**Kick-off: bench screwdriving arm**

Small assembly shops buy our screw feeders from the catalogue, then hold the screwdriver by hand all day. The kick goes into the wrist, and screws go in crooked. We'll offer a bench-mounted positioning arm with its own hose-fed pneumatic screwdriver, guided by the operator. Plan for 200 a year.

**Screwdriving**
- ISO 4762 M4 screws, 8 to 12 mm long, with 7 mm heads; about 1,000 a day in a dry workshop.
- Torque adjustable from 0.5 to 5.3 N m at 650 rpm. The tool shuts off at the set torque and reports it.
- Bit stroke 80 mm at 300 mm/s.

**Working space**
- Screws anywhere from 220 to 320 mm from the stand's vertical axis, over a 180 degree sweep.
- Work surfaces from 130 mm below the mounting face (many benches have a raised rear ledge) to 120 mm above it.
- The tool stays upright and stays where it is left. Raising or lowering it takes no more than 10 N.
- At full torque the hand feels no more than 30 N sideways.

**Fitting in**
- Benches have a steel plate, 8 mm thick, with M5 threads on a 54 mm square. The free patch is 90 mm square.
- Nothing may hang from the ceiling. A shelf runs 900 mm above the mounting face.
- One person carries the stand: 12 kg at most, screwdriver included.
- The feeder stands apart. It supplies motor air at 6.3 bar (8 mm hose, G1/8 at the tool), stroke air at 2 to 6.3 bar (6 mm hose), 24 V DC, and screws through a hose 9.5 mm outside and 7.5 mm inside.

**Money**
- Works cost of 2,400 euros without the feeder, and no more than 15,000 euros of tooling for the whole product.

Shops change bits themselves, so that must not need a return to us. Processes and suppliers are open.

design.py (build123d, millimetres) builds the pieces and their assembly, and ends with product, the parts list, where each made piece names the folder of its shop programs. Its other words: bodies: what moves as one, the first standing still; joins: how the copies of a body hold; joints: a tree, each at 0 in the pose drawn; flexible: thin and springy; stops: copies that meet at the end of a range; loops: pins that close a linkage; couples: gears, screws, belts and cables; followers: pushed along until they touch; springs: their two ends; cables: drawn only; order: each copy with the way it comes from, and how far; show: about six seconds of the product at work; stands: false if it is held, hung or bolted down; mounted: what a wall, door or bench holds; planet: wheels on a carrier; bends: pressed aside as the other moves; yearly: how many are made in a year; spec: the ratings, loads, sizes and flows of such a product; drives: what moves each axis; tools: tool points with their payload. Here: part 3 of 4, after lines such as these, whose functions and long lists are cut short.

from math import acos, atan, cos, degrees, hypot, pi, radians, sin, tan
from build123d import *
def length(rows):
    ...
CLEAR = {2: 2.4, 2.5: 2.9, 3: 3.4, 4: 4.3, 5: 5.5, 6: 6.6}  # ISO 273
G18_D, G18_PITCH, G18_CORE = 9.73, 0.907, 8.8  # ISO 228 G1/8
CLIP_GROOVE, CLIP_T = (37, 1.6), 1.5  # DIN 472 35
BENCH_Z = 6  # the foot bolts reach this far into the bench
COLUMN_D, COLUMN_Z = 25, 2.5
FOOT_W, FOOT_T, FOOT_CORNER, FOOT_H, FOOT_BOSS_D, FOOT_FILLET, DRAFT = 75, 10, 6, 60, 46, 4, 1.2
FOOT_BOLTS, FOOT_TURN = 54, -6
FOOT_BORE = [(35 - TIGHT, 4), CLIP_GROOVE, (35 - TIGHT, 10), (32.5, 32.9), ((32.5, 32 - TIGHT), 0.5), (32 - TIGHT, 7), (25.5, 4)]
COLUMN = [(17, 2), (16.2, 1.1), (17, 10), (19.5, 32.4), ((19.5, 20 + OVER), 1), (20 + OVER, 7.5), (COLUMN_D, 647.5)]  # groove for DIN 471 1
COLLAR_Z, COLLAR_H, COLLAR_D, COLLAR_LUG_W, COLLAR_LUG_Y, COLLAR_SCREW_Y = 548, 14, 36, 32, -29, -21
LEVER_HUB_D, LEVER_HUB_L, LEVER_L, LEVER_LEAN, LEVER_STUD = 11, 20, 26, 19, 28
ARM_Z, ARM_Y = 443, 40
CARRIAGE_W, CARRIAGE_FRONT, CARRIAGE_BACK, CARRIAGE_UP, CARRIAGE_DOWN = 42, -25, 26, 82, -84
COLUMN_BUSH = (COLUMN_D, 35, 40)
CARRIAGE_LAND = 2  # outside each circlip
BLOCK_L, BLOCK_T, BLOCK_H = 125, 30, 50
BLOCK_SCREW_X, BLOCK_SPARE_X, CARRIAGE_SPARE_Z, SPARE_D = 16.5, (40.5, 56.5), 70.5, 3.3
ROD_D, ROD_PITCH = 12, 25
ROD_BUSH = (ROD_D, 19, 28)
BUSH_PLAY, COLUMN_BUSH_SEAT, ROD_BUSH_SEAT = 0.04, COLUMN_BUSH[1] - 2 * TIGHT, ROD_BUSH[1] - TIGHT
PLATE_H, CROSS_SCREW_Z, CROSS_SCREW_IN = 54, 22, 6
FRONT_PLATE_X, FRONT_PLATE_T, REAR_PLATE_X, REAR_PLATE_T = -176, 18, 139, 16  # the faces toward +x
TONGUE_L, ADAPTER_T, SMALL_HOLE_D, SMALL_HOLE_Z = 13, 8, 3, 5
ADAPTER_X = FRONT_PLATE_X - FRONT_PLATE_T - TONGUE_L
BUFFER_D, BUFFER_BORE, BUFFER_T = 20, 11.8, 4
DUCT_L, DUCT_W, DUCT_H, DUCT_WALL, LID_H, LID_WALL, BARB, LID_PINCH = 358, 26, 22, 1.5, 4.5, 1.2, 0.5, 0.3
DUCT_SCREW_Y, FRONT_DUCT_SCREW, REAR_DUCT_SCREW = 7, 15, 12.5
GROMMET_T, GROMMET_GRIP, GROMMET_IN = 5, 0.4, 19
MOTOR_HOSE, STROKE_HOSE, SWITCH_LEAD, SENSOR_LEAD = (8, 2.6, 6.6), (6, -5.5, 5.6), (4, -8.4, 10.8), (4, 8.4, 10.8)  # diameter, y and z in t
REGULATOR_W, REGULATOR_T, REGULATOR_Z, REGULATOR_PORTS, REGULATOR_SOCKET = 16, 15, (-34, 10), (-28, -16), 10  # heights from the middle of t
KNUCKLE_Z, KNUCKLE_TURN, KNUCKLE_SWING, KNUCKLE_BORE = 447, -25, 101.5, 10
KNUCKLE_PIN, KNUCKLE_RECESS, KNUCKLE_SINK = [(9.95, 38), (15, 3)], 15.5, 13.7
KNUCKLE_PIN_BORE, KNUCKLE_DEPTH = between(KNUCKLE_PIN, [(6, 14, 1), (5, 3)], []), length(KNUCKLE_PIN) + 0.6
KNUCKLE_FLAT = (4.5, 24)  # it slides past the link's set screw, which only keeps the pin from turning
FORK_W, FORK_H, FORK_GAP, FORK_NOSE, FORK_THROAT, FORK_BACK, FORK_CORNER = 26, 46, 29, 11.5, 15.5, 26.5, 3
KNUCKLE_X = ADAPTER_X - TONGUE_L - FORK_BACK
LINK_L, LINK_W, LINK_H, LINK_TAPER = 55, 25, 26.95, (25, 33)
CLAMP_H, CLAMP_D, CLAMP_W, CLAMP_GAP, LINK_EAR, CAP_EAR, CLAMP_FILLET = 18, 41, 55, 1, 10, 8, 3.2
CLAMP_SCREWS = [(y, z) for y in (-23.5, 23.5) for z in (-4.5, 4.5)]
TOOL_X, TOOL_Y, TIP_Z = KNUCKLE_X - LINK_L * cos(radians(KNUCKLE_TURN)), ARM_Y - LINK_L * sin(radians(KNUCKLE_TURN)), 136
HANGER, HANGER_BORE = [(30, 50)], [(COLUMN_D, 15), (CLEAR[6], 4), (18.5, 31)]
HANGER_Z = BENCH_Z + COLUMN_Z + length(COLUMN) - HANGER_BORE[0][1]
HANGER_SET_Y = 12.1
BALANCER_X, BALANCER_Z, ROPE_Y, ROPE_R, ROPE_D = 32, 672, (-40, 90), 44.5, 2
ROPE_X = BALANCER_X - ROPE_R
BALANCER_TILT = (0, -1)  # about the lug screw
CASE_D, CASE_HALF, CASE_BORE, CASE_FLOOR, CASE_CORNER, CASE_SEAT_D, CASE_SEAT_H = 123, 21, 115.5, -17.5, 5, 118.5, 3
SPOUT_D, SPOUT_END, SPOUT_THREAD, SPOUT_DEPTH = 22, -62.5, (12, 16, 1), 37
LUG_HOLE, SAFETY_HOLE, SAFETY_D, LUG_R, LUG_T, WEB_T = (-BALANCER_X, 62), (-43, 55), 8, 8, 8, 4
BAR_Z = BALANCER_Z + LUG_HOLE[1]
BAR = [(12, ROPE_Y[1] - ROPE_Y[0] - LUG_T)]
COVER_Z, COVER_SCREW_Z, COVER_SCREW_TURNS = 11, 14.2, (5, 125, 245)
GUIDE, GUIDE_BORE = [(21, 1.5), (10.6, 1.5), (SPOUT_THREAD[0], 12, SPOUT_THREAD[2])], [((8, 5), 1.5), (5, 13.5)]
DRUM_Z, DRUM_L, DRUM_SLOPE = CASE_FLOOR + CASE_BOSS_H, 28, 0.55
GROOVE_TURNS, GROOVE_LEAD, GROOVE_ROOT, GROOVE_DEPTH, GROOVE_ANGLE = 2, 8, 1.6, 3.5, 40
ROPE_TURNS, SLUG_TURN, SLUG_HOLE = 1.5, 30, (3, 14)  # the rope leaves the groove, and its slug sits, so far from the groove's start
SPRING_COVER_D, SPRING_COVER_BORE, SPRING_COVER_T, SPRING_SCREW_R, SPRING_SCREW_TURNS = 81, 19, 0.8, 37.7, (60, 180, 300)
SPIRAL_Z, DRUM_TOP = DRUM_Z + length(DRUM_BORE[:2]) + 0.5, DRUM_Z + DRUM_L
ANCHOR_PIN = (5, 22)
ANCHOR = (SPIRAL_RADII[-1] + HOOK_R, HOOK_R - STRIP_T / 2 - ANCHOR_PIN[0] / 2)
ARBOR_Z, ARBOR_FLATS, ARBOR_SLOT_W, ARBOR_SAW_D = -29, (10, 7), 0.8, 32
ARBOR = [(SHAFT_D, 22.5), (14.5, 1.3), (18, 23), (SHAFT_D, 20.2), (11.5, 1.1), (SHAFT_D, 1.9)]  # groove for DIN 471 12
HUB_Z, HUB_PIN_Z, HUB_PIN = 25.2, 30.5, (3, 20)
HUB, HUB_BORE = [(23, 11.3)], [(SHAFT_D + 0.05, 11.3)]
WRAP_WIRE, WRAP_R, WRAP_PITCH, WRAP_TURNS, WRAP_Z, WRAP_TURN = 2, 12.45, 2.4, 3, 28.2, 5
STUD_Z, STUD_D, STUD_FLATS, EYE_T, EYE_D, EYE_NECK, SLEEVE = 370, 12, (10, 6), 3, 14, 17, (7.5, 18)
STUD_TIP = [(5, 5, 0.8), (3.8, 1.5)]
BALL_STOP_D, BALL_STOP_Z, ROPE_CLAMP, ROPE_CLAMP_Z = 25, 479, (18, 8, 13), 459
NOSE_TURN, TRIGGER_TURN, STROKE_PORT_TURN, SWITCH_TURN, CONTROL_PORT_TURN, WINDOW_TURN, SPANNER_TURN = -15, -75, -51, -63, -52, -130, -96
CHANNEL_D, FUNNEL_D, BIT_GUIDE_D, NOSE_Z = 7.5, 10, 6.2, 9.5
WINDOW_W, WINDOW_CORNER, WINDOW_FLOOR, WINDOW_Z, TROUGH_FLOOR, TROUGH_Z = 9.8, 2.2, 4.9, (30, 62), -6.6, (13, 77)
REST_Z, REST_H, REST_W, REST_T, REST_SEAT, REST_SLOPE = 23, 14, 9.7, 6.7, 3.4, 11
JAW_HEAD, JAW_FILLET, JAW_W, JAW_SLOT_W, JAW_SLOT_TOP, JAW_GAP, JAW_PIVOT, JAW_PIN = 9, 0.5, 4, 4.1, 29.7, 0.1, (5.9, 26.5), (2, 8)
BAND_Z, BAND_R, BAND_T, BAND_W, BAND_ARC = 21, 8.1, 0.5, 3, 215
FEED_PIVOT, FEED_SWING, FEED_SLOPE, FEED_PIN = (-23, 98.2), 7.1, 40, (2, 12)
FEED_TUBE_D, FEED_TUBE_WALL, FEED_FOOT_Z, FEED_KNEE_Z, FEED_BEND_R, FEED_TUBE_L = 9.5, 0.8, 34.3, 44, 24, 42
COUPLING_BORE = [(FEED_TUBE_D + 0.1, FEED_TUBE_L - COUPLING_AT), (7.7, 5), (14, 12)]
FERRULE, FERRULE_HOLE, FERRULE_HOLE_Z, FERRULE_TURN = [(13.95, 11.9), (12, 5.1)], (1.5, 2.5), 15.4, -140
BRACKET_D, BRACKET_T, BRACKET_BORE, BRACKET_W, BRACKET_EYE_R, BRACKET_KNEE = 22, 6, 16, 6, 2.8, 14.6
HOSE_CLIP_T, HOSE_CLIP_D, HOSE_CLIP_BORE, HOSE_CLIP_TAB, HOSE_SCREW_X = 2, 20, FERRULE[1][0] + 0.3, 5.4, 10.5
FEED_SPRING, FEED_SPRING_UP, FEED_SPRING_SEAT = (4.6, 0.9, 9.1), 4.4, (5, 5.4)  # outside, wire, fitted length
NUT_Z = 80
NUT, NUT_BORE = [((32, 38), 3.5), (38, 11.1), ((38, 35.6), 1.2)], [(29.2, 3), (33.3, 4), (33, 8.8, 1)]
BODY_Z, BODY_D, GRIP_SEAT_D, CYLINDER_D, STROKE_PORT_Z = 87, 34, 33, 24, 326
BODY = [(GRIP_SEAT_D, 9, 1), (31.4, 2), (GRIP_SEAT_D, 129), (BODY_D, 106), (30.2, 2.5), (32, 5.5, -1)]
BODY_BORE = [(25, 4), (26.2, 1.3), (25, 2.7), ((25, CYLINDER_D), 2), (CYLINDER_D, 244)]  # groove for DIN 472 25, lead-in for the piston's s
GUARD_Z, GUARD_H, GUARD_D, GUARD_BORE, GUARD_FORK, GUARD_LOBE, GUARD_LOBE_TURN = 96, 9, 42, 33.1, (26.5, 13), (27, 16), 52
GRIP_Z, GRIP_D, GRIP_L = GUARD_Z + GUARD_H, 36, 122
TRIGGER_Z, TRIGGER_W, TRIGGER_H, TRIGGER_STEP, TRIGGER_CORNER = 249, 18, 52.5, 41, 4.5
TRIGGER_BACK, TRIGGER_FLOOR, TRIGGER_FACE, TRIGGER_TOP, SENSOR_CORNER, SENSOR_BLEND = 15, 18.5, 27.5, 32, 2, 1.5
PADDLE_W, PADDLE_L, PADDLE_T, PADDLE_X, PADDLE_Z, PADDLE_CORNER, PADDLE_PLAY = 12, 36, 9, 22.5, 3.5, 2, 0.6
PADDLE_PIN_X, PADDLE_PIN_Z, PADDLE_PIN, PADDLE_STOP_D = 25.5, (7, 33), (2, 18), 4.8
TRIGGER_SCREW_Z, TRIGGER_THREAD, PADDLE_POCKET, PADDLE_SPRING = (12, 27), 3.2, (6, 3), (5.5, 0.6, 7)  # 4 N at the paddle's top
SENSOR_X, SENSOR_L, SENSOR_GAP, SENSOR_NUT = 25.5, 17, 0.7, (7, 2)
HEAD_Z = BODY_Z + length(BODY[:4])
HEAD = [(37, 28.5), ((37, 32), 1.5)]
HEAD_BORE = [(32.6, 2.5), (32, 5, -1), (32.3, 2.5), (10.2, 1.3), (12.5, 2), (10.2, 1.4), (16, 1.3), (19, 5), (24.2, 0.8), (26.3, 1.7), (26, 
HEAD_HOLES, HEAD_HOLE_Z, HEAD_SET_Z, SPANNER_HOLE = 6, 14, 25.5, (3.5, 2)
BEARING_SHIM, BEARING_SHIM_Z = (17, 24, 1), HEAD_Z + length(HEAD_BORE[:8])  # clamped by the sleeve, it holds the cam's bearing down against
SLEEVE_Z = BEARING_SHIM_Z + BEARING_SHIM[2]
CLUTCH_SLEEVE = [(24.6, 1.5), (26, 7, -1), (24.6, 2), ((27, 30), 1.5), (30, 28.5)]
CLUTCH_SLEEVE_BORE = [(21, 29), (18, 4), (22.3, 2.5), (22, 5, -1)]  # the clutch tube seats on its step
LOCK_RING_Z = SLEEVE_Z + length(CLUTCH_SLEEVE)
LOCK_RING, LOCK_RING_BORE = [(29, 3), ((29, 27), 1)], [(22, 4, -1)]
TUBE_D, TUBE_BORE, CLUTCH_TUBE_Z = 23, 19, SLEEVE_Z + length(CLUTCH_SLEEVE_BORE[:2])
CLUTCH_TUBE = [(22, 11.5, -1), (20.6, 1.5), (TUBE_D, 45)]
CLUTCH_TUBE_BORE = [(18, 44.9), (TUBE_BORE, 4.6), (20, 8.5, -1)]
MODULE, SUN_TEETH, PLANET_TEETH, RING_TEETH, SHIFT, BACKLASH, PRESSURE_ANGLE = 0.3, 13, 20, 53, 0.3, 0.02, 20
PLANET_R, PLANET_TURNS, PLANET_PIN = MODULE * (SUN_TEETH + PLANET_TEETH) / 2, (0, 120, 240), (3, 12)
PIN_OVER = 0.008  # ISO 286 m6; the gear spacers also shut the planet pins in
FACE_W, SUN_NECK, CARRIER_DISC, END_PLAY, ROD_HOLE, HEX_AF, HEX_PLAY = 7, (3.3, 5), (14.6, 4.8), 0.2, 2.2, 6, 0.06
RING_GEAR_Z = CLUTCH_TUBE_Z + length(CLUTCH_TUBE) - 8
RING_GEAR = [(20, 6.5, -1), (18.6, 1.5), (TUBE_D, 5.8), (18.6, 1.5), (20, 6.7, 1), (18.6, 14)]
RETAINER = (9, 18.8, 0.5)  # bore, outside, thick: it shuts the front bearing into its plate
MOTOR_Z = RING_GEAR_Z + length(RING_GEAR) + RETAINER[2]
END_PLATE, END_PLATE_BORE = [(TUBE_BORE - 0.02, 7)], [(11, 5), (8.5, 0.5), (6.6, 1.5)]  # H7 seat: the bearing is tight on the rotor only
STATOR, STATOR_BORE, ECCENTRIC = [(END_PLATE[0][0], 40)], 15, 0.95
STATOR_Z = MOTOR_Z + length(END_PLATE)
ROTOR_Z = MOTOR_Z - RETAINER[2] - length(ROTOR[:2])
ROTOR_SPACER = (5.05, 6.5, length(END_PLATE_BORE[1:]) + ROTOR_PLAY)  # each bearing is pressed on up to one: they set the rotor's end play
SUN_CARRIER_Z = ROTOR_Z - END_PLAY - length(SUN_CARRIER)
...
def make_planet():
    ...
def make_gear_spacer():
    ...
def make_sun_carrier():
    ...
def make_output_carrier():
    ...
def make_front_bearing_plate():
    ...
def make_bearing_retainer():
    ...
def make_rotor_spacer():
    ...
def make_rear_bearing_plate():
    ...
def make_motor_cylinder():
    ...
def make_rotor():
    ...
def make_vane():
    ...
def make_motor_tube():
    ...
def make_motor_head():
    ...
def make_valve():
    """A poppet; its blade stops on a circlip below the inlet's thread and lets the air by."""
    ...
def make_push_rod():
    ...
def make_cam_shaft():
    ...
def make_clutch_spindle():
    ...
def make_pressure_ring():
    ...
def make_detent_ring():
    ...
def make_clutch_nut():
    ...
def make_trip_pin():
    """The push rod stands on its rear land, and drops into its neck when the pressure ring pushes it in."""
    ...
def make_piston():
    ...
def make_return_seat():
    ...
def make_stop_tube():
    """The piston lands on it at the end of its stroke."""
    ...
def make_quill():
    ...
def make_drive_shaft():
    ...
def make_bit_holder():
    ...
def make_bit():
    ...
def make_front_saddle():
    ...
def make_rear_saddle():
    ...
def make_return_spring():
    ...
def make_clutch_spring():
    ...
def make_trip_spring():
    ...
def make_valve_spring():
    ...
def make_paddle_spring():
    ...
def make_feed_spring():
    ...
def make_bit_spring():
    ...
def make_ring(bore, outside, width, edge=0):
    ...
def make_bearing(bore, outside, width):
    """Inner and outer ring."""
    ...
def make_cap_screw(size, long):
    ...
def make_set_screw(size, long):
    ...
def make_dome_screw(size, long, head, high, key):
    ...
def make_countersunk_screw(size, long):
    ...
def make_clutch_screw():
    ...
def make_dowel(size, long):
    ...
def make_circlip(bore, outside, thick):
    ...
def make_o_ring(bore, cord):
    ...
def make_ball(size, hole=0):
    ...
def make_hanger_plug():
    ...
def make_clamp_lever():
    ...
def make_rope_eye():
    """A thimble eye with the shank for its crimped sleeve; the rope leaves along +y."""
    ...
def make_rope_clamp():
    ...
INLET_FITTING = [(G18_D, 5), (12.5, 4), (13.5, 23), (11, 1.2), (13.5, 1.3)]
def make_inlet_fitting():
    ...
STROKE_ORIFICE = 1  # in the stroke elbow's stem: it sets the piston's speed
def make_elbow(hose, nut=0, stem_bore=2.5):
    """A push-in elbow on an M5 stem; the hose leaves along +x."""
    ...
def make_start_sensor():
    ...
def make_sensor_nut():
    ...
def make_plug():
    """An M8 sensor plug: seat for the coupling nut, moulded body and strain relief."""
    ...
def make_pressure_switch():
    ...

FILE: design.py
def make_stroke_regulator():
    """The hose from the feeder plugs in below, and the one to the tool above."""
    with BuildPart() as regulator:
        extrude(oblong(Plane.XZ, across(REGULATOR_W), REGULATOR_Z, 1), REGULATOR_T, dir=-Y)
        drill([(REGULATOR_W / 2, -REGULATOR_T / 2, z) for z in REGULATOR_PORTS], -X, STROKE_HOSE[0], REGULATOR_SOCKET)
        drill([(0, -REGULATOR_T, z) for z in (-SMALL_HOLE_Z, SMALL_HOLE_Z)], Y, CLEAR[3], REGULATOR_T)
    return regulator.part


# ---- Places
def on_tool(z, turn=0):
    return Location((TOOL_X, TOOL_Y, TIP_Z + z), (0, 0, turn))


def on_arm(x, z=0, y=0):
    return Vector(x, ARM_Y + y, ARM_Z + z)


def spot(place, x=0, y=0, z=0):
    return (place * Pos(x, y, z)).position


def way(place, direction):
    return spot(place, *direction) - place.position


def elbow_place(radius, turn, z, aim):
    """aim: where the hose leaves, from the horizontal, as seen from outside."""
    return on_tool(z, turn) * Location(Plane((radius - PORT_SINK, 0, 0), x_dir=Y, z_dir=X)) * Rot(0, 0, aim)


def vane_place(turn):
    aside = abs(ECCENTRIC * sin(radians(turn))) + VANE_T / 2
    tip = ((STATOR_BORE / 2) ** 2 - aside**2) ** 0.5 - ECCENTRIC * cos(radians(turn))
    return on_tool(STATOR_Z + length(STATOR) / 2, turn) * Pos(tip, 0, 0)


CASES = [Location((0, y, BAR_Z), (90, 0, tilt)) * Pos(-Vector(LUG_HOLE)) for y, tilt in zip(ROPE_Y, BALANCER_TILT)]
ROPE_SIDES = list(zip(ROPE_Y, (-Y, Y)))
ROD_ZS, CROSS_ZS = across(ROD_PITCH), across(2 * CROSS_SCREW_Z)
UPPER_CLIP_Z = ARM_Z + CARRIAGE_UP - CARRIAGE_LAND - CLIP_T
LOWER_CLIP_Z = ARM_Z + CARRIAGE_DOWN + CARRIAGE_LAND
TOP_WASHER_Z = HANGER_Z + length(HANGER_BORE[:2])
GROMMET_XS = (REAR_PLATE_X - DUCT_L + GROMMET_IN, REAR_PLATE_X - GROMMET_T)
AT_FOOT = Location((0, 0, BENCH_Z), (0, 0, FOOT_TURN))
FOOT_BEARINGS = [AT_FOOT * Pos(0, 0, length(FOOT_BORE[:row])) for row in (2, 5)]
AT_REGULATOR = Pos(on_arm(REAR_PLATE_X - CROSS_SCREW_IN, 0, -BLOCK_T / 2))
KNUCKLE = Pos(KNUCKLE_X, ARM_Y, KNUCKLE_Z)
CLAMP = on_tool(KNUCKLE_Z - TIP_Z, KNUCKLE_TURN)
AT_NOSE = on_tool(0, NOSE_TURN)
AT_BRACKET = AT_NOSE * BRACKET_PLACE
AT_REST = AT_NOSE * Location(Plane((TROUGH_FLOOR, 0, REST_Z), x_dir=Z, z_dir=-X))
JAWS = [AT_NOSE, AT_NOSE * Rot(0, 0, 180)]
AT_TRIGGER = on_tool(TRIGGER_Z, TRIGGER_TURN)
AT_SENSOR = AT_TRIGGER * Pos(SENSOR_X, 0, PADDLE_Z + PADDLE_L + SENSOR_GAP)
AT_SADDLE = on_tool(SADDLE_Z, SWITCH_TURN)
AT_SWITCH = AT_SADDLE * Pos(SADDLE_HUMP, 0, 0)
PLUGS = [AT_SWITCH * facing((SWITCH_PLUG_X, 0, -SWITCH[2] / 2), -Z), AT_SENSOR * Pos(0, 0, SENSOR_L)]
STROKE_ELBOW = elbow_place(BODY_D / 2, STROKE_PORT_TURN, STROKE_PORT_Z, 22)
CONTROL_ELBOW = elbow_place(TUBE_D / 2, CONTROL_PORT_TURN, MOTOR_HEAD_Z + CONTROL_PORT_Z, -122)
INLET = on_tool(MOTOR_HEAD_Z + length(MOTOR_HEAD) - INLET_FITTING[0][1])
PLANETS = [on_tool(z, turn) * Pos(PLANET_R, 0, 0) * Rot(0, 0, (180 + turn * SUN_TEETH) / PLANET_TEETH) for z in (ROTOR_Z, SUN_CARRIER_Z) for turn in PLANET_TURNS]
AT_SILENCER = on_tool(MOTOR_HEAD_Z + SILENCER_Z, EXHAUST_TURNS[1])
AT_BIT = on_tool(BIT_Z)
MARKERS = [facing(spot(PLUGS[0], z=PLUG_L + 3) + X, (0.45, 0, -0.89)), facing(spot(PLUGS[1], z=PLUG_L + 3) + X, (0.5, 0.1, 0.86))]

if __name__ == "__main__":
    foot_bolt, snap_ring = make_cap_screw(5, 16), make_circlip(QUILL[3][0], 12.1, 1)
    column_bush = make_ring(COLUMN_BUSH[0] + BUSH_PLAY, *COLUMN_BUSH[1:], 0.5)
    rod_bush = make_ring(ROD_BUSH[0] + BUSH_PLAY, *ROD_BUSH[1:], 0.5)
    bush_clip, arbor_clip = make_circlip(31, CLIP_GROOVE[0], CLIP_T), make_circlip(ARBOR[4][0], 16.5, 1)
    block_screw, cross_screw, short_screw, clamp_screw = (make_cap_screw(4, long) for long in (35, 25, 12, 16))
    lug_screw, eye_screw, switch_screw, trigger_screw = make_cap_screw(5, 20), make_cap_screw(5, 10), make_cap_screw(2.5, 20), make_cap_screw(2, 4)
    regulator_screw = make_cap_screw(3, 20)
    duct_screw, drum_screw, cover_screw = make_dome_screw(3, 8, 5.7, 1.65, 2), make_dome_screw(2.2, 6.5, 4.2, 1.8, 1.5), make_countersunk_screw(3, 10)
    rod, buffer, shim, lug_washer, eye_washer = make_rod(), make_buffer(), make_ring(10.1, 16, 1), make_ring(5.3, 10, 1), make_ring(5.3, 15, 1.2)
    inner_6003, outer_6003 = make_bearing(17, 35, 10)
    inner_6804, outer_6804 = make_bearing(20, 32, 7)
    inner_6801, outer_6801 = make_bearing(12, 21, 5)
    inner_6800, outer_6800 = make_bearing(10, 19, 5)
    inner_685, outer_685 = make_bearing(5, 11, 5)
    housing, cover, face_plate, guide = make_balancer_housing(), make_balancer_cover(), make_face_plate(), make_rope_guide()
    drum, spring_cover, spiral, arbor, anchor_pin = make_drum(), make_spring_cover(), make_spiral_spring(), make_arbor(), make_dowel(*ANCHOR_PIN)
    hub, hub_pin, wrap, hub_washer = make_ratchet_hub(), make_dowel(*HUB_PIN), make_wrap_spring(), make_hub_washer()
    eye, eye_sleeve, ball_stop, rope_clamp = make_rope_eye(), make_ring(4.8, *SLEEVE, 0.5), make_ball(BALL_STOP_D, ROPE_D), make_rope_clamp()
    jaw, small_pin, paddle_pin, plug, marker = make_jaw(), make_dowel(*JAW_PIN), make_dowel(*PADDLE_PIN), make_plug(), make_ring(4, *MARKER)
    planet, planet_pin, gear_spacer, rotor_spacer, vane = make_planet(), make_dowel(PLANET_PIN[0] + PIN_OVER, PLANET_PIN[1]), make_gear_spacer(), make_rotor_spacer(), make_vane()
    clutch_ball, detent_ball, plug_nut, grommet = make_ball(CLUTCH_BALL_D), make_ball(DETENT_BALL_D), make_ring(*PLUG_NUT, 0.2), make_grommet()

    assembly = Compound(children=[
        AT_FOOT * make_foot(),  # Foot-1
        *[AT_FOOT * Pos(c, c, FOOT_T) * foot_bolt for c in across(FOOT_BOLTS)],  # Foot bolt
        Pos(0, 0, BENCH_Z + COLUMN_Z) * make_column(),  # Column-1
        FOOT_BEARINGS[0] * inner_6003,  # Lower bearing inner-1
        FOOT_BEARINGS[0] * outer_6003,  # Lower bearing outer-1
        FOOT_BEARINGS[1] * inner_6804,  # Upper bearing inner-1
        FOOT_BEARINGS[1] * outer_6804,  # Upper bearing outer-1
        FOOT_BEARINGS[0] * Pos(0, 0, -CLIP_T) * bush_clip,  # Foot circlip-1
        FOOT_BEARINGS[0] * Pos(0, 0, -1) * make_circlip(COLUMN[1][0], 20.8, 1),  # Column circlip-1
        Pos(0, 0, COLLAR_Z) * make_collar(),  # Collar-1
        Location(Plane((COLLAR_LUG_W / 2, COLLAR_SCREW_Y, COLLAR_Z + COLLAR_H / 2), x_dir=-Z, z_dir=X)) * make_clamp_lever(),  # Clamp lever-1

        Pos(0, 0, ARM_Z) * make_carriage(),  # Carriage-1
        *[Pos(0, 0, z) * column_bush for z in (LOWER_CLIP_Z + CLIP_T, UPPER_CLIP_Z - COLUMN_BUSH[2])],  # Column bushing
        *[Pos(0, 0, z) * bush_clip for z in (LOWER_CLIP_Z, UPPER_CLIP_Z)],  # Bushing circlip
        Pos(on_arm(0)) * make_slide_block(),  # Slide block-1
        *[facing(on_arm(x, z), X) * rod_bush for x in (-BLOCK_L / 2, BLOCK_L / 2 - ROD_BUSH[2]) for z in ROD_ZS],  # Rod bushing
        *[facing(on_arm(x, 0, BLOCK_T / 2 - 4), Y) * block_screw for x in across(2 * BLOCK_SCREW_X)],  # Block screw
        facing((ROPE_X, CARRIAGE_FRONT + length(STUD_TIP), STUD_Z), -Y) * make_front_stud(),  # Front stud-1
        facing((ROPE_X, CARRIAGE_BACK - length(STUD_TIP), STUD_Z), Y) * make_rear_stud(),  # Rear stud-1
        *[Location((ROPE_X, y, STUD_Z), (90, 0, 0)) * eye for y in ROPE_Y],  # Rope eye
        *[Pos(ROPE_X, y, STUD_Z + EYE_NECK) * eye_sleeve for y in ROPE_Y],  # Crimp sleeve
        *[facing(Vector(ROPE_X, y, STUD_Z) + out * EYE_T / 2, out) * eye_washer for y, out in ROPE_SIDES],  # Eye washer
        *[facing(Vector(ROPE_X, y, STUD_Z) + out * (EYE_T / 2 + 1.2), out) * eye_screw for y, out in ROPE_SIDES],  # Eye screw
        *[Pos(ROPE_X, y, BALL_STOP_Z) * ball_stop for y in ROPE_Y],  # Ball stop
        *[Pos(ROPE_X, y, ROPE_CLAMP_Z) * rope_clamp for y in ROPE_Y],  # Rope clamp

        *[facing(on_arm(REAR_PLATE_X, z), -X) * rod for z in ROD_ZS],  # Rod
        *[facing(on_arm(x, z), X) * buffer for x in (FRONT_PLATE_X, REAR_PLATE_X - REAR_PLATE_T - BUFFER_T) for z in ROD_ZS],  # Buffer
        Pos(on_arm(FRONT_PLATE_X)) * make_front_plate(),  # Front plate-1
        Pos(on_arm(REAR_PLATE_X)) * make_rear_plate(),  # Rear plate-1
        *[facing(on_arm(x - CROSS_SCREW_IN, z, BLOCK_T / 2 - 4), Y) * cross_screw for x in (FRONT_PLATE_X, REAR_PLATE_X) for z in CROSS_ZS],  # Cross screw
        Pos(on_arm(ADAPTER_X, 0, -BLOCK_T / 2)) * make_adapter(),  # Adapter-1

        *[facing(on_arm(ADAPTER_X + TONGUE_L / 2, z, 4 - BLOCK_T / 2), -Y) * cross_screw for z in CROSS_ZS],  # Cross screw
        *[facing(on_arm(ADAPTER_X - TONGUE_L / 2, z, 4 - BLOCK_T / 2), -Y) * short_screw for z in CROSS_ZS],  # Fork screw
        KNUCKLE * make_fork(),  # Fork-1
        KNUCKLE * Location((0, 0, FORK_H / 2 - length(KNUCKLE_PIN)), KNUCKLE_TURN) * make_knuckle_pin(),  # Knuckle pin-1
        KNUCKLE * facing((0, 0, 0.13 - FORK_H / 2), -Z) * make_countersunk_screw(6, 16),  # Knuckle screw-1
        *[KNUCKLE * Pos(0, 0, z) * shim for z in (-FORK_GAP / 2, FORK_GAP / 2 - 1)],  # Thrust washer
        Pos(on_arm(REAR_PLATE_X, PLATE_H / 2)) * make_duct(),  # Duct-1
        Pos(on_arm(REAR_PLATE_X, PLATE_H / 2)) * make_duct_lid(),  # Duct lid-1
        *[Location(Plane(on_arm(x, PLATE_H / 2), x_dir=Y, z_dir=X)) * grommet for x in GROMMET_XS],  # Grommet
        *[Pos(on_arm(REAR_PLATE_X + x, PLATE_H / 2 + DUCT_WALL, DUCT_SCREW_Y)) * duct_screw for x in DUCT_SCREW_X],  # Duct screw
        AT_REGULATOR * make_stroke_regulator(),  # Stroke regulator-1
        *[AT_REGULATOR * facing((0, -REGULATOR_T, z), -Y) * regulator_screw for z in (-SMALL_HOLE_Z, SMALL_HOLE_Z)],  # Regulator screw
        CLAMP * make_link(),  # Link-1
        CLAMP * facing((LINK_L + KNUCKLE_FLAT[0] + 6, 0, 0), X) * make_set_screw(6, 6),  # Knuckle set screw-1
        CLAMP * make_clamp_cap(),  # Clamp cap-1
        *[CLAMP * facing((-CAP_EAR, y, z), -X) * clamp_screw for y, z in CLAMP_SCREWS],  # Clamp screw

        Pos(0, 0, TOP_WASHER_Z) * make_ring(6.4, 14, 1.2),  # Top washer-1
        Pos(0, 0, TOP_WASHER_Z + 1.2) * make_cap_screw(6, 16),  # Top screw-1
        Pos(0, 0, HANGER_Z) * make_hanger(),  # Hanger-1
        Pos(0, 0, HANGER_Z + length(HANGER) - 4) * make_hanger_plug(),  # Hanger plug-1
        facing((0, ROPE_Y[0] + LUG_T / 2, BAR_Z), Y) * make_hanger_bar(),  # Hanger bar-1
        Pos(0, HANGER_SET_Y, BAR_Z + BAR[0][0] / 2 + 5) * make_set_screw(3, 5),  # Bar set screw-1
        *[facing(Vector(0, y, BAR_Z) + out * LUG_T / 2, out) * lug_washer for y, out in ROPE_SIDES],  # Lug washer
        *[facing(Vector(0, y, BAR_Z) + out * (LUG_T / 2 + 1), out) * lug_screw for y, out in ROPE_SIDES],  # Lug screw

        *[case * housing for case in CASES],  # Balancer housing
        *[case * facing((-ROPE_R, SPOUT_END - GUIDE[0][1], 0), Y) * guide for case in CASES],  # Rope guide
        *[case * Pos(0, 0, ARBOR_Z) * arbor for case in CASES],  # Arbor
        *[case * Pos(0, 0, DRUM_Z + z) * inner_6801 for case in CASES for z in (0, 5)],  # Drum bearing inner
        *[case * Pos(0, 0, DRUM_Z + z) * outer_6801 for case in CASES for z in (0, 5)],  # Drum bearing outer
        *[case * Pos(0, 0, DRUM_Z) * drum for case in CASES],  # Drum
        *[case * Pos(*ANCHOR, DRUM_TOP + 1.5 - ANCHOR_PIN[1]) * anchor_pin for case in CASES],  # Anchor pin
        *[case * Pos(0, 0, SPIRAL_Z) * spiral for case in CASES],  # Spiral spring
        *[case * Pos(0, 0, DRUM_TOP) * spring_cover for case in CASES],  # Spring cover
        *[case * Pos(polar(SPRING_SCREW_R, turn, DRUM_TOP + SPRING_COVER_T)) * drum_screw for case in CASES for turn in SPRING_SCREW_TURNS],  # Drum screw
        *[case * Pos(0, 0, COVER_Z) * cover for case in CASES],  # Balancer cover
        *[case * facing(polar(CASE_D / 2 - 0.34, turn, COVER_SCREW_Z), polar(1, turn)) * cover_screw for case in CASES for turn in COVER_SCREW_TURNS],  # Cover screw
        *[case * Pos(0, 0, CASE_HALF) * face_plate for case in CASES],  # Face plate
        *[case * Pos(0, 0, HUB_Z) * hub for case in CASES],  # Ratchet hub
        *[case * facing((0, -HUB_PIN[1] / 2, HUB_PIN_Z), Y) * hub_pin for case in CASES],  # Hub pin
        *[case * Location((0, 0, WRAP_Z), (0, 0, WRAP_TURN)) * wrap for case in CASES],  # Wrap spring
        *[case * Pos(0, 0, HUB_Z + length(HUB)) * hub_washer for case in CASES],  # Hub washer
        *[case * Location((0, 0, ARBOR_Z + length(ARBOR[:4])), (0, 0, -55)) * arbor_clip for case in CASES],  # Arbor circlip

        on_tool(BODY_Z, STROKE_PORT_TURN - 90) * make_tool_body(),  # Tool body-1
        on_tool(GRIP_Z) * make_grip(),  # Grip-1
        on_tool(GUARD_Z, NOSE_TURN) * make_hand_guard(),  # Hand guard-1
        on_tool(GUARD_Z + GUARD_H / 2, NOSE_TURN + GUARD_LOBE_TURN) * facing((GRIP_SEAT_D / 2 + 10, 0, 0), X) * make_set_screw(5, 10),  # Guard set screw-1
        on_tool(NUT_Z) * make_nose_nut(),  # Nose nut-1
        on_tool(NOSE_Z, NOSE_TURN) * make_nose(),  # Nose-1
        AT_REST * make_screw_rest(),  # Screw rest-1
        AT_REST * Pos(0, 0, REST_SEAT) * make_cap_screw(3, 6),  # Rest screw-1
        *[place * jaw for place in JAWS],  # Jaw
        *[place * facing((-JAW_PIN[1] / 2, *JAW_PIVOT), X) * small_pin for place in JAWS],  # Jaw pin
        on_tool(BAND_Z, NOSE_TURN) * make_jaw_spring(),  # Jaw spring-1
        AT_NOSE * SWUNG * Pos(0, 0, FEED_FOOT_Z) * make_feed_tube(),  # Feed tube-1
        AT_NOSE * COUPLING_PLACE * make_hose_coupling(),  # Hose coupling-1
        AT_BRACKET * make_feed_bracket(),  # Feed bracket-1
        AT_BRACKET * Location((0, 0, BRACKET_T - COUPLING_BORE[2][1]), FERRULE_TURN) * make_hose_ferrule(),  # Hose ferrule-1
        AT_BRACKET * Pos(0, 0, BRACKET_T) * make_hose_clip(),  # Hose clip-1
        AT_BRACKET * Pos(HOSE_SCREW_X, 0, BRACKET_T + HOSE_CLIP_T) * make_cap_screw(2.5, 6),  # Hose clip screw-1
        AT_NOSE * PIVOT_PLACE * facing((0, -FEED_PIN[1] / 2, 0), Y) * make_dowel(*FEED_PIN),  # Feed pin-1
        AT_NOSE * facing((-GRIP_SEAT_D / 2, 0, FEED_PIVOT[1] + FEED_SPRING_UP), -X) * make_feed_spring(),  # Feed spring-1

        AT_TRIGGER * make_trigger_housing(),  # Trigger housing-1
        *[AT_TRIGGER * facing((TRIGGER_FLOOR, 0, z), X) * trigger_screw for z in TRIGGER_SCREW_Z],  # Trigger screw
        AT_TRIGGER * facing((TRIGGER_FLOOR, 0, TRIGGER_SCREW_Z[1]), X) * make_paddle_spring(),  # Paddle spring-1
        AT_TRIGGER * make_paddle(),  # Paddle-1
        *[AT_TRIGGER * facing((PADDLE_PIN_X, -PADDLE_PIN[1] / 2, z), Y) * paddle_pin for z in PADDLE_PIN_Z],  # Paddle pin
        AT_SENSOR * make_start_sensor(),  # Start sensor-1
        AT_TRIGGER * Pos(SENSOR_X, 0, TRIGGER_H) * make_sensor_nut(),  # Sensor nut-1
        STROKE_ELBOW * make_elbow(6, nut=9.5, stem_bore=STROKE_ORIFICE),  # Stroke elbow-1

        on_tool(RETURN_SPRING_Z) * make_return_spring(),  # Return spring-1
        on_tool(RETURN_SPRING_Z) * make_stop_tube(),  # Stop tube-1
        on_tool(RETURN_SEAT_Z) * make_return_seat(),  # Return seat-1
        on_tool(RETURN_SEAT_Z - SEAT_CLIP_T) * make_circlip(21, BODY_BORE[1][0], SEAT_CLIP_T),  # Body circlip-1
        on_tool(PISTON_Z) * make_piston(),  # Piston-1
        on_tool(PISTON_Z + PISTON[0][1] + PISTON[1][1] / 2) * make_o_ring(20.5, 2),  # Piston seal-1
        on_tool(PISTON_Z + PISTON_BORE[0][1] + PISTON_BORE[1][1] / 2) * make_o_ring(12, 1.5),  # Quill seal-1
        on_tool(QUILL_SEAT_Z + 5) * make_circlip(16.1, PISTON_BORE[5][0], 1),  # Piston circlip-1
        on_tool(QUILL_SEAT_Z + 5) * snap_ring,  # Quill circlip-1
        *[on_tool(z) * inner_6800 for z in (QUILL_SEAT_Z, BEARING_SHIM_Z - 5, RING_GEAR_Z - 5)],  # Spindle bearing inner
        *[on_tool(z) * outer_6800 for z in (QUILL_SEAT_Z, BEARING_SHIM_Z - 5, RING_GEAR_Z - 5)],  # Spindle bearing outer
        on_tool(QUILL_Z) * make_quill(),  # Quill-1
        on_tool(BIT_HOLDER_Z) * make_bit_holder(),  # Bit holder-1
        on_tool(BIT_HOLDER_Z + BIT_IN) * make_bit_spring(),  # Bit spring-1
        AT_BIT * make_bit(),  # Bit-1
        AT_BIT * facing((0, -BAYONET_PIN[1] / 2, length(BIT) - BIT_IN + BAYONET_Z), Y) * make_dowel(*BAYONET_PIN),  # Bayonet pin-1

        on_tool(HEAD_Z, SPANNER_TURN - 90) * make_tool_head(),  # Tool head-1
        on_tool(HEAD_Z + HEAD_BORE[0][1] / 2) * make_o_ring(30, 1.5),  # Head seal-1
        on_tool(HEAD_Z + length(HEAD_BORE[:4]) + HEAD_BORE[4][1] / 2) * make_o_ring(10, 1.5),  # Shaft seal-1
        on_tool(HEAD_Z + HEAD_SET_Z, SPANNER_TURN) * facing((CLUTCH_SLEEVE[1][0] / 2 + 4, 0, 0), X) * make_set_screw(3, 4),  # Head set screw-1
        on_tool(BEARING_SHIM_Z) * make_ring(*BEARING_SHIM),  # Bearing shim-1
        on_tool(SLEEVE_Z, SPANNER_TURN - 90) * make_clutch_sleeve(),  # Clutch sleeve-1
        on_tool(LOCK_RING_Z) * make_lock_ring(),  # Lock ring-1
        on_tool(CLUTCH_TUBE_Z, WINDOW_TURN - 90) * make_clutch_tube(),  # Clutch tube-1
        on_tool(HEAD_Z) * make_cam_shaft(),  # Cam shaft-1
        on_tool(HEAD_Z + length(CAM_SHAFT[:3]) - 1) * snap_ring,  # Cam circlip-1
        on_tool(CLUTCH_SCREW_Z) * make_clutch_screw(),  # Clutch screw-1
        on_tool(HEAD_Z + SOCKET_DEPTH) * make_drive_shaft(),  # Drive shaft-1
        on_tool(HEAD_Z + DRIVE_PIN_Z) * facing((0, -DRIVE_PIN[1] / 2, 0), Y) * small_pin,  # Drive pin-1
        on_tool(CLUTCH_SPINDLE_Z) * make_clutch_spindle(),  # Clutch spindle-1
        *[on_tool(CLUTCH_BALL_Z, turn) * Pos(CLUTCH_BALL_R, 0, 0) * clutch_ball for turn in CLUTCH_BALL_TURNS],  # Clutch ball
        on_tool(PRESSURE_RING_Z) * make_pressure_ring(),  # Pressure ring-1
        on_tool(CLUTCH_SPRING_Z - CLUTCH_SHIM[2]) * make_ring(*CLUTCH_SHIM),  # Clutch shim-1
        on_tool(CLUTCH_SPRING_Z) * make_clutch_spring(),  # Clutch spring-1
        on_tool(DETENT_RING_Z) * make_detent_ring(),  # Detent ring-1
        *[on_tool(DETENT_RING_Z + length(DETENT_RING) - DETENT_HOLE[1]) * Pos(0, y, DETENT_BALL_D / 2) * detent_ball for y in across(2 * DETENT_R)],  # Detent ball
        on_tool(CLUTCH_NUT_Z) * make_clutch_nut(),  # Clutch nut-1
        on_tool(TRIP_Z) * facing((0, TRIP_FLOOR, 0), Y) * make_trip_spring(),  # Trip spring-1
        on_tool(TRIP_Z) * facing((0, TRIP_FLOOR + TRIP_SPRING[2], 0), Y) * make_trip_pin(),  # Trip pin-1

        on_tool(RING_GEAR_Z) * make_ring_gear(),  # Ring gear-1
        on_tool(OUTPUT_CARRIER_Z) * make_output_carrier(),  # Output carrier-1
        on_tool(SUN_CARRIER_Z) * make_sun_carrier(),  # Sun carrier-1
        *[place * planet for place in PLANETS],  # Planet
        *[place * Pos(0, 0, -END_PLAY - CARRIER_DISC[1]) * planet_pin for place in PLANETS],  # Planet pin
        *[on_tool(z + FACE_W + END_PLAY / 2) * gear_spacer for z in (ROTOR_Z, SUN_CARRIER_Z)],  # Gear spacer
        on_tool(MOTOR_TUBE_Z) * make_motor_tube(),  # Motor tube-1
        on_tool(MOTOR_Z - RETAINER[2]) * make_bearing_retainer(),  # Bearing retainer-1
        on_tool(MOTOR_Z) * make_front_bearing_plate(),  # Front bearing plate-1
        on_tool(STATOR_Z) * make_motor_cylinder(),  # Motor cylinder-1
        on_tool(STATOR_Z + length(STATOR)) * make_rear_bearing_plate(),  # Rear bearing plate-1
        on_tool(MOTOR_HEAD_Z - (length(END_PLATE) + MOTOR_PIN[1]) / 2) * Pos(MOTOR_PIN_R, 0, 0) * make_dowel(*MOTOR_PIN),  # Motor pin-1
        *[on_tool(z) * inner_685 for z in (MOTOR_Z, MOTOR_HEAD_Z - 5)],  # Rotor bearing inner
        *[on_tool(z) * outer_685 for z in (MOTOR_Z, MOTOR_HEAD_Z - 5)],  # Rotor bearing outer
        on_tool(ROTOR_Z) * make_rotor(),  # Rotor-1
        *[on_tool(z) * rotor_spacer for z in (MOTOR_Z + 5, MOTOR_HEAD_Z - 5 - ROTOR_SPACER[2])],  # Rotor spacer
        *[vane_place(turn) * vane for turn in VANE_TURNS],  # Vane
        on_tool(MOTOR_HEAD_Z) * make_motor_head(),  # Motor head-1
        AT_SILENCER * facing((SILENCER_SEAT, 0, 0), X) * make_ring(0, SILENCER_D + 0.08, SILENCER_T, 0.1),  # Silencer-1
        on_tool(VALVE_SEAT_Z + VALVE_LIFT - VALVE_SPRING[2]) * make_valve_spring(),  # Valve spring-1
        on_tool(VALVE_Z) * make_valve(),  # Valve-1
        on_tool(VALVE_Z + length(VALVE), 115) * make_circlip(6.2, MOTOR_HEAD_BORE[4][0], 0.8),  # Valve circlip-1
        on_tool(PUSH_ROD_Z) * make_push_rod(),  # Push rod-1
        INLET * make_inlet_fitting(),  # Inlet fitting-1
        CONTROL_ELBOW * make_elbow(4),  # Control elbow-1

        AT_SADDLE * make_front_saddle(),  # Front saddle-1
        AT_SADDLE * Rot(0, 0, 180) * make_rear_saddle(),  # Rear saddle-1
        *[AT_SADDLE * facing((FRONT_SADDLE_EAR, y, 0), X) * clamp_screw for y in across(2 * SADDLE_SCREW_Y)],  # Saddle screw
        AT_SWITCH * make_pressure_switch(),  # Pressure switch-1
        *[AT_SWITCH * facing((SWITCH_SCREW_SEAT, y, 0), X) * switch_screw for y in across(2 * SWITCH_SCREW_Y)],  # Switch screw
        *[place * plug for place in PLUGS],  # Plug
        *[place * plug_nut for place in PLUGS],  # Plug nut
        *[place * marker for place in MARKERS],  # Cable marker
    ])


# ---- The product
ALUMINIUM, CAST, STAINLESS, ALLOY, CASE_STEEL = "aluminium 6061-T6", "aluminium A356", "stainless steel 303", "alloy steel 42CrMo4", "case-hardening steel 16MnCr5"
FREE_STEEL, SHAFTING, SPRING_STEEL = "free-cutting steel 11SMnPb30", "hardened shaft steel", "spring steel"
BEARING_STEEL, TOOL_STEEL, ACETAL = "bearing steel 100Cr6", "tool steel O1", "acetal (POM)"
BLUE, BLACK, NATURAL, NICKEL, BLACKENED = "#2f7fb8 anodised aluminium", "#2b2a30 anodised aluminium", "#b4b2b6 anodised aluminium", "#8c8077 nickel", "blackened steel"


def made(material, finish, *names, **more):
    return {name: {"folder": name.lower().replace(" ", "_"), "material": material, "finish": finish, **more} for name in names}


def thread(male, size, pitch, start, end):
    return {"male": male, "d": size, "pitch": pitch, "from": [0, 0, start], "to": [0, 0, end]}


def threads(outside, bore=()):
    return [thread(male, row[0], abs(row[2]), length(rows[:k]), length(rows[: k + 1])) for male, rows in ((True, outside), (False, bore)) for k, row in enumerate(rows) if len(row) == 3]


def each(name, *numbers):
    return [f"{name}-{number}" for number in numbers]


def one(*names, number=1):
    return [f"{name}-{number}" for name in names]


def bearing(name, number):
    return one(f"{name} bearing inner", f"{name} bearing outer", number=number)


def put(copies, side=None, travel=0, **more):
    step = {"put": [copies] if isinstance(copies, str) else copies, **more}
    return step if side is None else {**step, "from": side, "travel": travel}


def group(name, *steps):
    return {"group": name, "steps": list(steps)}


def joint(name, kind, on, moves, place, axis=Z, **more):
    return {"name": name, "type": kind, "on": on, "moves": moves, "at": place.position, "axis": way(place, axis), **more}


def spring(name, first, second, place, axis, fitted):
    return {"copy": f"{name} spring-1", "from": [first, place.position], "to": [second, spot(place, *(axis * fitted))]}


def balancer_steps(n):
    case, side, (_, out) = CASES[n - 1], SIDES[n - 1], ROPE_SIDES[n - 1]
    return [
        group(f"{side} arbor", put(f"Arbor-{n}"), put(f"Spiral spring-{n}", Y, 50)),  # greased; its leg slides along the slot
        group(f"{side} reel", put(f"Drum-{n}"), put(bearing("Drum", 2 * n), Y, 15), put(bearing("Drum", 2 * n - 1), Y, 10), put(f"Anchor pin-{n}", -Y, 25),
              put(f"@{side} arbor", -Y, 45), put(f"Spring cover-{n}", -Y, 35), put(each("Drum screw", 3 * n - 2, 3 * n - 1, 3 * n), -Y, 10)),
        group(f"{side} balancer", put(f"Balancer housing-{n}"), put(f"Rope guide-{n}", way(case, -Y), 16), put(f"@{side} reel", -Y, 55), put(f"Balancer cover-{n}", -Y, 35),
              *[put(f"Cover screw-{3 * n - 2 + k}", way(case, polar(1, turn)), 12) for k, turn in enumerate(COVER_SCREW_TURNS)],
              put(f"Face plate-{n}", -Y, 25), put(f"Ratchet hub-{n}", -Y, 20), put(f"Hub pin-{n}", way(case, Y), 25), put(f"Wrap spring-{n}", -Y, 25),
              put(f"Hub washer-{n}", -Y, 8), put(f"Arbor circlip-{n}", -Y, 6)),
        put(f"@{side} balancer", out, 40), put(f"Lug washer-{n}", out, 25), put(f"Lug screw-{n}", out, 40),
        put(f"Ball stop-{n}", out, 20), put(f"Rope clamp-{n}", out, 20),
        group(f"{side} rope end", put(f"Rope eye-{n}"), put(f"Crimp sleeve-{n}", Z, 20)),
        put(f"@{side} rope end", out, 20), put(f"Eye washer-{n}", out, 10), put(f"Eye screw-{n}", out, 15),
    ]


def rope(n):
    case, y = CASES[n - 1], ROPE_Y[n - 1]
    heights = {turn: GROOVE_LEAD * (turn / 360 - ROPE_TURNS) for turn in range(SLUG_TURN, round(360 * ROPE_TURNS), 30)}
    wound = [[f"{SIDES[n - 1]} drum", spot(case, *polar(ROPE_R - DRUM_SLOPE * z, turn, z)), way(case, polar(1, turn + 90))] for turn, z in heights.items()]
    hanging = [["column", spot(case, -ROPE_R, down), way(case, -Y)] for down in (0, SPOUT_END)]
    return {"d": ROPE_D, "finish": "steel", "through": [*wound, *hanging, *[["carriage", [ROPE_X, y, z], -Z] for z in (BALL_STOP_Z + BALL_STOP_D / 2, BALL_STOP_Z, ROPE_CLAMP_Z, STUD_Z + EYE_NECK + 4)]]}


def in_duct(line, drop):
    """Along the duct through both grommets, and out toward the feeder."""
    y, z = line[1], PLATE_H / 2 + line[2]
    return [["arm", on_arm(REAR_PLATE_X - DUCT_L, z + drop, y), [GROMMET_IN, 0, -2 * drop]], *[["arm", on_arm(x + side, z, y), X] for x in GROMMET_XS for side in (0, GROMMET_T)],
            ["arm", on_arm(REAR_PLATE_X + 16, z - 6.5, y), [1, 0, -0.9]]]


def through_marker(n):
    return [["tool", spot(PLUGS[n], z=PLUG_L - 4), way(PLUGS[n], Z)], *[["tool", spot(MARKERS[n], z=z), way(MARKERS[n], Z)] for z in (1, MARKER[1])]]


SIDES = ("front", "rear")
LIFT = [BENCH_Z + FOOT_H - ARM_Z - CARRIAGE_DOWN, COLLAR_Z - ARM_Z - CARRIAGE_UP]
REACH = [BLOCK_L / 2 - (REAR_PLATE_X - REAR_PLATE_T - BUFFER_T), -BLOCK_L / 2 - FRONT_PLATE_X - BUFFER_T]
PADDLE_SWING = degrees((PADDLE_STOP_D - PADDLE_PIN[0]) / (PADDLE_PIN_Z[1] - PADDLE_PIN_Z[0]))
NUT_PITCH = CLUTCH_NUT_BORE[0][2]
TORQUE_SETTING = [round(360 * (long - CLUTCH_SPRING[2]) / NUT_PITCH) for long in CLUTCH_SETTINGS]
TRIPPED = (CLUTCH_BALL_TURNS.step - BALL_POCKET_ARC) / 2
HOSE_BLUE, DUCT_GREY, CAST_GREY = "#2f86d0 plastic", "#c4c0c4 plastic", "#8f8d90 paint"

product = {
    "name": "Screwdriving positioning arm",
    "yearly": 200,
    "pieces": {
        **made(CAST, CAST_GREY, "Foot"),

        **made(CAST, CAST_GREY, "Balancer housing", threads=[{"male": False, "d": SPOUT_THREAD[0], "pitch": SPOUT_THREAD[2], "from": [-ROPE_R, SPOUT_END, 0], "to": [-ROPE_R, SPOUT_END + SPOUT_THREAD[1], 0]}]),
        **made(SHAFTING, "polished steel", "Column", "Rod"),
        **made(ALUMINIUM, BLUE, "Slide block"),
        **made(ALUMINIUM, BLUE, "Carriage", threads=[{"male": False, "d": 5, "pitch": 0.8, "from": [ROPE_X, y, STUD_Z - ARM_Z], "to": [ROPE_X, y + deep, STUD_Z - ARM_Z]}
                                                     for y, deep in ((CARRIAGE_FRONT, 7), (CARRIAGE_BACK, -7))]),
        **made(ALUMINIUM, BLACK, "Front plate", "Rear plate", "Front saddle", "Rear saddle"),
        **made(ALUMINIUM, NATURAL, "Collar", "Adapter", "Fork", "Link", "Clamp cap", "Hanger"),
        **made("rubber NBR", "black rubber", "Buffer", "Grip", "Grommet"),
        **made("PVC", DUCT_GREY, "Duct"),
        **made("PVC", DUCT_GREY, "Duct lid", flexible=True),
        **made(STAINLESS, "stainless steel", "Hanger bar", "Arbor", "Ratchet hub"),
        **made(STAINLESS, "stainless steel", "Front stud", "Rear stud", threads=threads(STUD_TIP)),
        **made("PA6-GF30", "black plastic", "Balancer cover"),
        **made(ACETAL, "black plastic", "Rope guide", threads=threads(GUIDE)),
        **made(ACETAL, "white plastic", "Gear spacer"),
        **made(CAST, "aluminium", "Drum"),
        **made(ALUMINIUM, "aluminium", "Stop tube", "Return seat"),
        **made("aluminium 5052-H32", "#d4d2d6 paint", "Face plate"),
        **made("galvanised steel DX51D", "zinc steel", "Spring cover", "Hub washer"),
        **made(SPRING_STEEL, "steel", "Spiral spring", "Wrap spring", "Jaw spring", flexible=True),
        **made(SPRING_STEEL, "steel", "Return spring", "Clutch spring", "Trip spring", "Valve spring", "Paddle spring", "Feed spring", "Bit spring"),
        **made(ALLOY, BLACKENED, "Nose", "Screw rest", "Jaw", "Feed tube"),
        **made(ALLOY, BLACKENED, "Knuckle pin", threads=threads(KNUCKLE_PIN, KNUCKLE_PIN_BORE)),
        **made(STAINLESS, "stainless steel", "Hose ferrule"),
        **made("stainless steel 304", "stainless steel", "Hose clip", "Bearing retainer"),
        **made(FREE_STEEL, NICKEL, "Hose coupling", "Feed bracket", "Hand guard", "Trigger housing", "Paddle"),
        **made("structural steel S355", NICKEL, "Tool body", threads=threads(BODY)),
        **made(FREE_STEEL, NICKEL, "Nose nut", threads=threads(NUT, NUT_BORE)),
        **made(FREE_STEEL, NICKEL, "Tool head", threads=threads(HEAD, HEAD_BORE)),
        **made(FREE_STEEL, NICKEL, "Clutch sleeve", threads=threads(CLUTCH_SLEEVE, CLUTCH_SLEEVE_BORE)),
        **made(STAINLESS, "stainless steel", "Lock ring", threads=threads(LOCK_RING, LOCK_RING_BORE)),
        **made(STAINLESS, "stainless steel", "Clutch tube", threads=threads(CLUTCH_TUBE, CLUTCH_TUBE_BORE)),
        **made(STAINLESS, "stainless steel", "Motor tube", threads=threads(MOTOR_TUBE, MOTOR_TUBE_BORE)),
        **made(STAINLESS, "stainless steel", "Motor head", threads=threads(MOTOR_HEAD, MOTOR_HEAD_BORE)),
        **made(ALLOY, "steel", "Ring gear", threads=threads(RING_GEAR)),
        **made(ALLOY, "steel", "Clutch spindle", threads=threads(CLUTCH_SPINDLE, CLUTCH_SPINDLE_BORE)),
        **made(ALLOY, "steel", "Clutch nut", threads=threads(CLUTCH_NUT, CLUTCH_NUT_BORE)),
        **made(ALLOY, "steel", "Quill", threads=threads(QUILL, QUILL_BORE)),
        **made(ALLOY, "steel", "Bit holder", threads=threads(BIT_HOLDER)),
        **made(ALLOY, "steel", "Output carrier", "Drive shaft", "Detent ring", "Rotor spacer"),
        **made(BEARING_STEEL, "steel", "Motor cylinder", "Pressure ring", "Trip pin"),
        **made(CASE_STEEL, "steel", "Cam shaft", "Rotor", "Sun carrier", "Planet"),
        **made(TOOL_STEEL, "steel", "Bit"),
        **made("phosphor bronze", "bronze", "Front bearing plate", "Rear bearing plate", "Piston", "Push rod"),
        **made("brass C360", "brass", "Valve"),
        **made("phenolic laminate", "#7a4a22 plastic", "Vane"),
        "Foot bolt": {"bought": "ISO4762 M5x16", "finish": "zinc steel"},
        "Top screw": {"bought": "ISO4762 M6x16"},
        "Lug screw": {"bought": "ISO4762 M5x20", "finish": "zinc steel"},
        "Eye screw": {"bought": "ISO4762 M5x10", "finish": "zinc steel"},
        "Block screw": {"bought": "ISO4762 M4x35", "finish": "zinc steel"},
        "Cross screw": {"bought": "ISO4762 M4x25", "finish": "zinc steel"},
        "Clamp screw": {"bought": "ISO4762 M4x16", "finish": "zinc steel"},
        "Saddle screw": {"bought": "ISO4762 M4x16", "finish": BLACKENED},
        "Fork screw": {"bought": "ISO4762 M4x12", "finish": "zinc steel"},
        "Rest screw": {"bought": "ISO4762 M3x6", "finish": BLACKENED},
        "Switch screw": {"bought": "ISO4762 M2.5x20", "finish": "zinc steel"},
        "Hose clip screw": {"bought": "ISO4762 M2.5x6", "finish": "zinc steel"},
        "Trigger screw": {"bought": "ISO4762 M2x4"},
        "Duct screw": {"bought": "ISO7380 M3x8"},
        "Regulator screw": {"bought": "ISO4762 M3x20", "finish": "zinc steel"},
        "Cover screw": {"bought": "ISO10642 M3x10", "finish": "zinc steel"},
        "Knuckle screw": {"bought": "ISO10642 M6x16"},
        "Clutch screw": {"bought": "hardened shoulder screw M3, shoulder 4 x 4", "material": "steel", "finish": BLACKENED, "threads": threads(CLUTCH_SCREW)},
        "Drum screw": {"bought": "TAPPING 2.2x6.5"},
        "Knuckle set screw": {"bought": "ISO4026 M6x6"},
        "Guard set screw": {"bought": "ISO4026 M5x10"},
        "Bar set screw": {"bought": "ISO4026 M3x5"},
        "Head set screw": {"bought": "ISO4026 M3x4"},
        "Anchor pin": {"bought": "ISO2338 5x22"},
        "Hub pin": {"bought": "ISO2338 3x20"},
        "Planet pin": {"bought": "hardened dowel pin ISO 8734 3 m6 x 12", "material": BEARING_STEEL, "finish": "steel"},
        "Bayonet pin": {"bought": "spring pin ISO 8752 2.5 x 10", "material": SPRING_STEEL, "finish": BLACKENED},
        "Paddle pin": {"bought": "ISO2338 2x18"},
        "Feed pin": {"bought": "ISO2338 2x12"},
        "Jaw pin": {"bought": "coiled spring pin ISO 8750 2 x 8", "material": SPRING_STEEL, "finish": BLACKENED},
        "Drive pin": {"bought": "ISO2338 2x8"},
        "Motor pin": {"bought": "spring pin ISO 8752 1.5 x 14", "material": SPRING_STEEL, "finish": BLACKENED},
        "Clutch ball": {"bought": "BALL 3"},
        "Detent ball": {"bought": "BALL 2.5"},
        "Lug washer": {"bought": "ISO7089 M5"},
        **{f"{name} bearing {ring}": {"bought": f"BEARING {size}"} for name, size in (("Lower", 6003), ("Upper", 6804), ("Drum", 6801), ("Spindle", 6800), ("Rotor", 685)) for ring in ("inner", "outer")},
        "Piston seal": {"bought": "ORING 20.5x2"},
        "Quill seal": {"bought": "ORING 12x1.5"},
        "Head seal": {"bought": "ORING 30x1.5"},
        "Shaft seal": {"bought": "ORING 10x1.5"},
        "Eye washer": {"bought": "large washer DIN 9021 5.3 x 15 x 1.2", "material": "steel", "finish": "zinc steel"},
        "Top washer": {"bought": "washer NF E 25-514 6.4 x 14 x 1.2", "material": "steel", "finish": "zinc steel"},
        "Thrust washer": {"bought": "shim washer DIN 988 10 x 16 x 1", "material": "steel", "finish": "steel"},
        "Clutch shim": {"bought": "shim washer DIN 988 11 x 17 x 1", "material": "steel", "finish": "steel"},
        "Bearing shim": {"bought": "shim washer DIN 988 17 x 24 x 1", "material": "steel", "finish": "steel"},
        "Silencer": {"bought": "porous sintered filter disc 16 x 1.5, 100 micron", "material": "sintered bronze", "finish": "bronze"},
        **{name: {"bought": size, "material": SPRING_STEEL, "finish": "steel", "flexible": True}
           for name, size in (("Bushing circlip", "circlip DIN 472 35"), ("Foot circlip", "circlip DIN 472 35"), ("Body circlip", "circlip DIN 472 25"), ("Valve circlip", "circlip DIN 472 8"),
                              ("Column circlip", "circlip DIN 471 17"), ("Arbor circlip", "circlip DIN 471 12"),
                              ("Piston circlip", "lugless circlip SB 19"), ("Quill circlip", "lugless circlip SW 10"), ("Cam circlip", "lugless circlip SW 10"))},
        "Column bushing": {"bought": "sealed linear ball bushing KH 2540, 25 x 35 x 40", "material": "steel", "finish": "steel", "grams": 66},
        "Rod bushing": {"bought": "sealed linear ball bushing KH 1228, 12 x 19 x 28", "material": "steel", "finish": "steel", "grams": 18},
        "Clamp lever": {"bought": "adjustable clamp lever, M5 stud", "material": "zinc", "finish": "#8a888c paint", "threads": [thread(True, 5, 0.8, 0, -LEVER_STUD)]},
        "Hanger plug": {"bought": "push-in cap for an 18.5 hole", "material": "LDPE", "finish": "black plastic"},
        "Rope eye": {"bought": "eye terminal for 2 mm wire rope", "material": "steel", "finish": "zinc steel"},
        "Crimp sleeve": {"bought": "crimp ferrule 7.5 x 18", "material": "aluminium", "finish": BLACK},
        "Ball stop": {"bought": "rubber ball stop 25 for wire rope", "material": "rubber", "finish": "black rubber"},
        "Rope clamp": {"bought": "screw clamp for 2 mm wire rope", "material": "aluminium", "finish": "aluminium"},
        "Inlet fitting": {"bought": "push-in air fitting G1/8 for 8 mm hose, 10 bar", "material": "brass", "finish": "nickel", "threads": [thread(True, G18_D, G18_PITCH, 0, INLET_FITTING[0][1])]},
        "Stroke elbow": {"bought": "push-in air elbow M5 for 6 mm hose, with 1 mm fixed orifice, 10 bar", "material": "brass", "finish": "nickel", "threads": [thread(True, 5, 0.8, 0, -3.5)]},
        "Control elbow": {"bought": "push-in air elbow M5 for 4 mm hose, 10 bar", "material": "brass", "finish": "dark grey plastic", "threads": [thread(True, 5, 0.8, 0, -3.5)]},
        "Start sensor": {"bought": "flush inductive sensor M5, range 1 mm, 24 V 10 mA, PNP, normally open", "material": "stainless steel", "finish": "stainless steel", "grams": 4, "threads": [thread(True, 5, 0.5, 0, SENSOR_L - 2)]},
        "Sensor nut": {"bought": "lock nut M5 x 0.5 for sensors, 7 across flats", "material": "stainless steel", "finish": "stainless steel", "threads": [thread(False, 5, 0.5, 0, SENSOR_NUT[1])]},
        "Pressure switch": {"bought": "pressure switch 0 to 10 bar, 24 V 30 mA, PNP", "material": "PA6", "finish": "black plastic", "grams": 19},
        "Plug": {"bought": "M8 plug, 3 poles, moulded on its lead", "material": "TPU", "finish": "dark grey plastic", "grams": 5},
        "Plug nut": {"bought": "M8 plug, 3 poles, moulded on its lead", "material": "brass", "finish": "nickel"},
        "Cable marker": {"bought": "marker sleeve for 4 mm cable", "material": "PVC", "finish": "#8d8a8e plastic"},
        "Stroke regulator": {"bought": "air regulator for 6 mm hose, sealed at 2 bar, with free return flow, 10 bar", "material": "aluminium", "finish": BLACK},
    },
    "bodies": {
        "frame": one("Foot", "Lower bearing outer", "Upper bearing outer", "Foot circlip"),
        "collar": one("Collar"),
        "lever": one("Clamp lever"),
        "carriage": [*one("Carriage", "Slide block", "Front stud", "Rear stud"), *each("Rod bushing", 1, 2, 3, 4),
                     *[copy for n in (1, 2) for copy in one("Column bushing", "Bushing circlip", "Block screw", "Rope eye", "Crimp sleeve", "Eye washer", "Eye screw", "Ball stop", "Rope clamp", number=n)]],
        "arm": [*one("Front plate", "Rear plate", "Adapter", "Fork", "Duct", "Duct lid", "Stroke regulator"), *each("Buffer", 1, 2, 3, 4), *each("Cross screw", *range(1, 7)),
                *[copy for n in (1, 2) for copy in one("Rod", "Fork screw", "Thrust washer", "Duct screw", "Grommet", "Regulator screw", number=n)]],
        "column": [*one("Column", "Lower bearing inner", "Upper bearing inner", "Column circlip", "Hanger", "Top washer", "Top screw", "Hanger plug", "Hanger bar", "Bar set screw"),
                   *each("Cover screw", *range(1, 7)), *each("Drum bearing inner", 1, 2, 3, 4),
                   *[copy for n in (1, 2) for copy in one("Lug washer", "Lug screw", "Balancer housing", "Rope guide", "Balancer cover", "Face plate", "Wrap spring", number=n)]],
        **{f"{side} arbor": one("Arbor", "Spiral spring", "Ratchet hub", "Hub pin", "Hub washer", "Arbor circlip", number=n) for n, side in enumerate(SIDES, 1)},
        **{f"{side} drum": [*one("Drum", "Anchor pin", "Spring cover", number=n), *each("Drum bearing outer", 2 * n - 1, 2 * n), *each("Drum screw", 3 * n - 2, 3 * n - 1, 3 * n)] for n, side in enumerate(SIDES, 1)},
        "tool": [*one("Link", "Knuckle pin", "Knuckle screw", "Knuckle set screw", "Return seat", "Body circlip", "Bearing retainer", "Silencer", "Valve circlip",
                      "Clamp cap", "Tool body", "Grip", "Hand guard", "Guard set screw", "Nose nut", "Nose", "Screw rest", "Rest screw", "Jaw spring", "Feed pin",
                      "Feed spring", "Trigger housing", "Paddle spring", "Start sensor", "Sensor nut", "Stroke elbow", "Return spring", "Stop tube", "Tool head", "Head seal", "Shaft seal", "Head set screw",
                      "Bearing shim", "Clutch sleeve", "Lock ring", "Clutch tube", "Ring gear", "Motor tube", "Front bearing plate", "Motor cylinder", "Rear bearing plate", "Motor pin", "Motor head",
                      "Valve spring", "Inlet fitting", "Control elbow", "Front saddle", "Rear saddle", "Pressure switch"),
                 *each("Clamp screw", 1, 2, 3, 4), *each("Spindle bearing outer", 2, 3),
                 *[copy for n in (1, 2) for copy in one("Jaw pin", "Trigger screw", "Paddle pin", "Gear spacer", "Rotor bearing outer", "Saddle screw", "Switch screw", "Plug", "Plug nut", "Cable marker", number=n)]],
        "paddle": one("Paddle"),
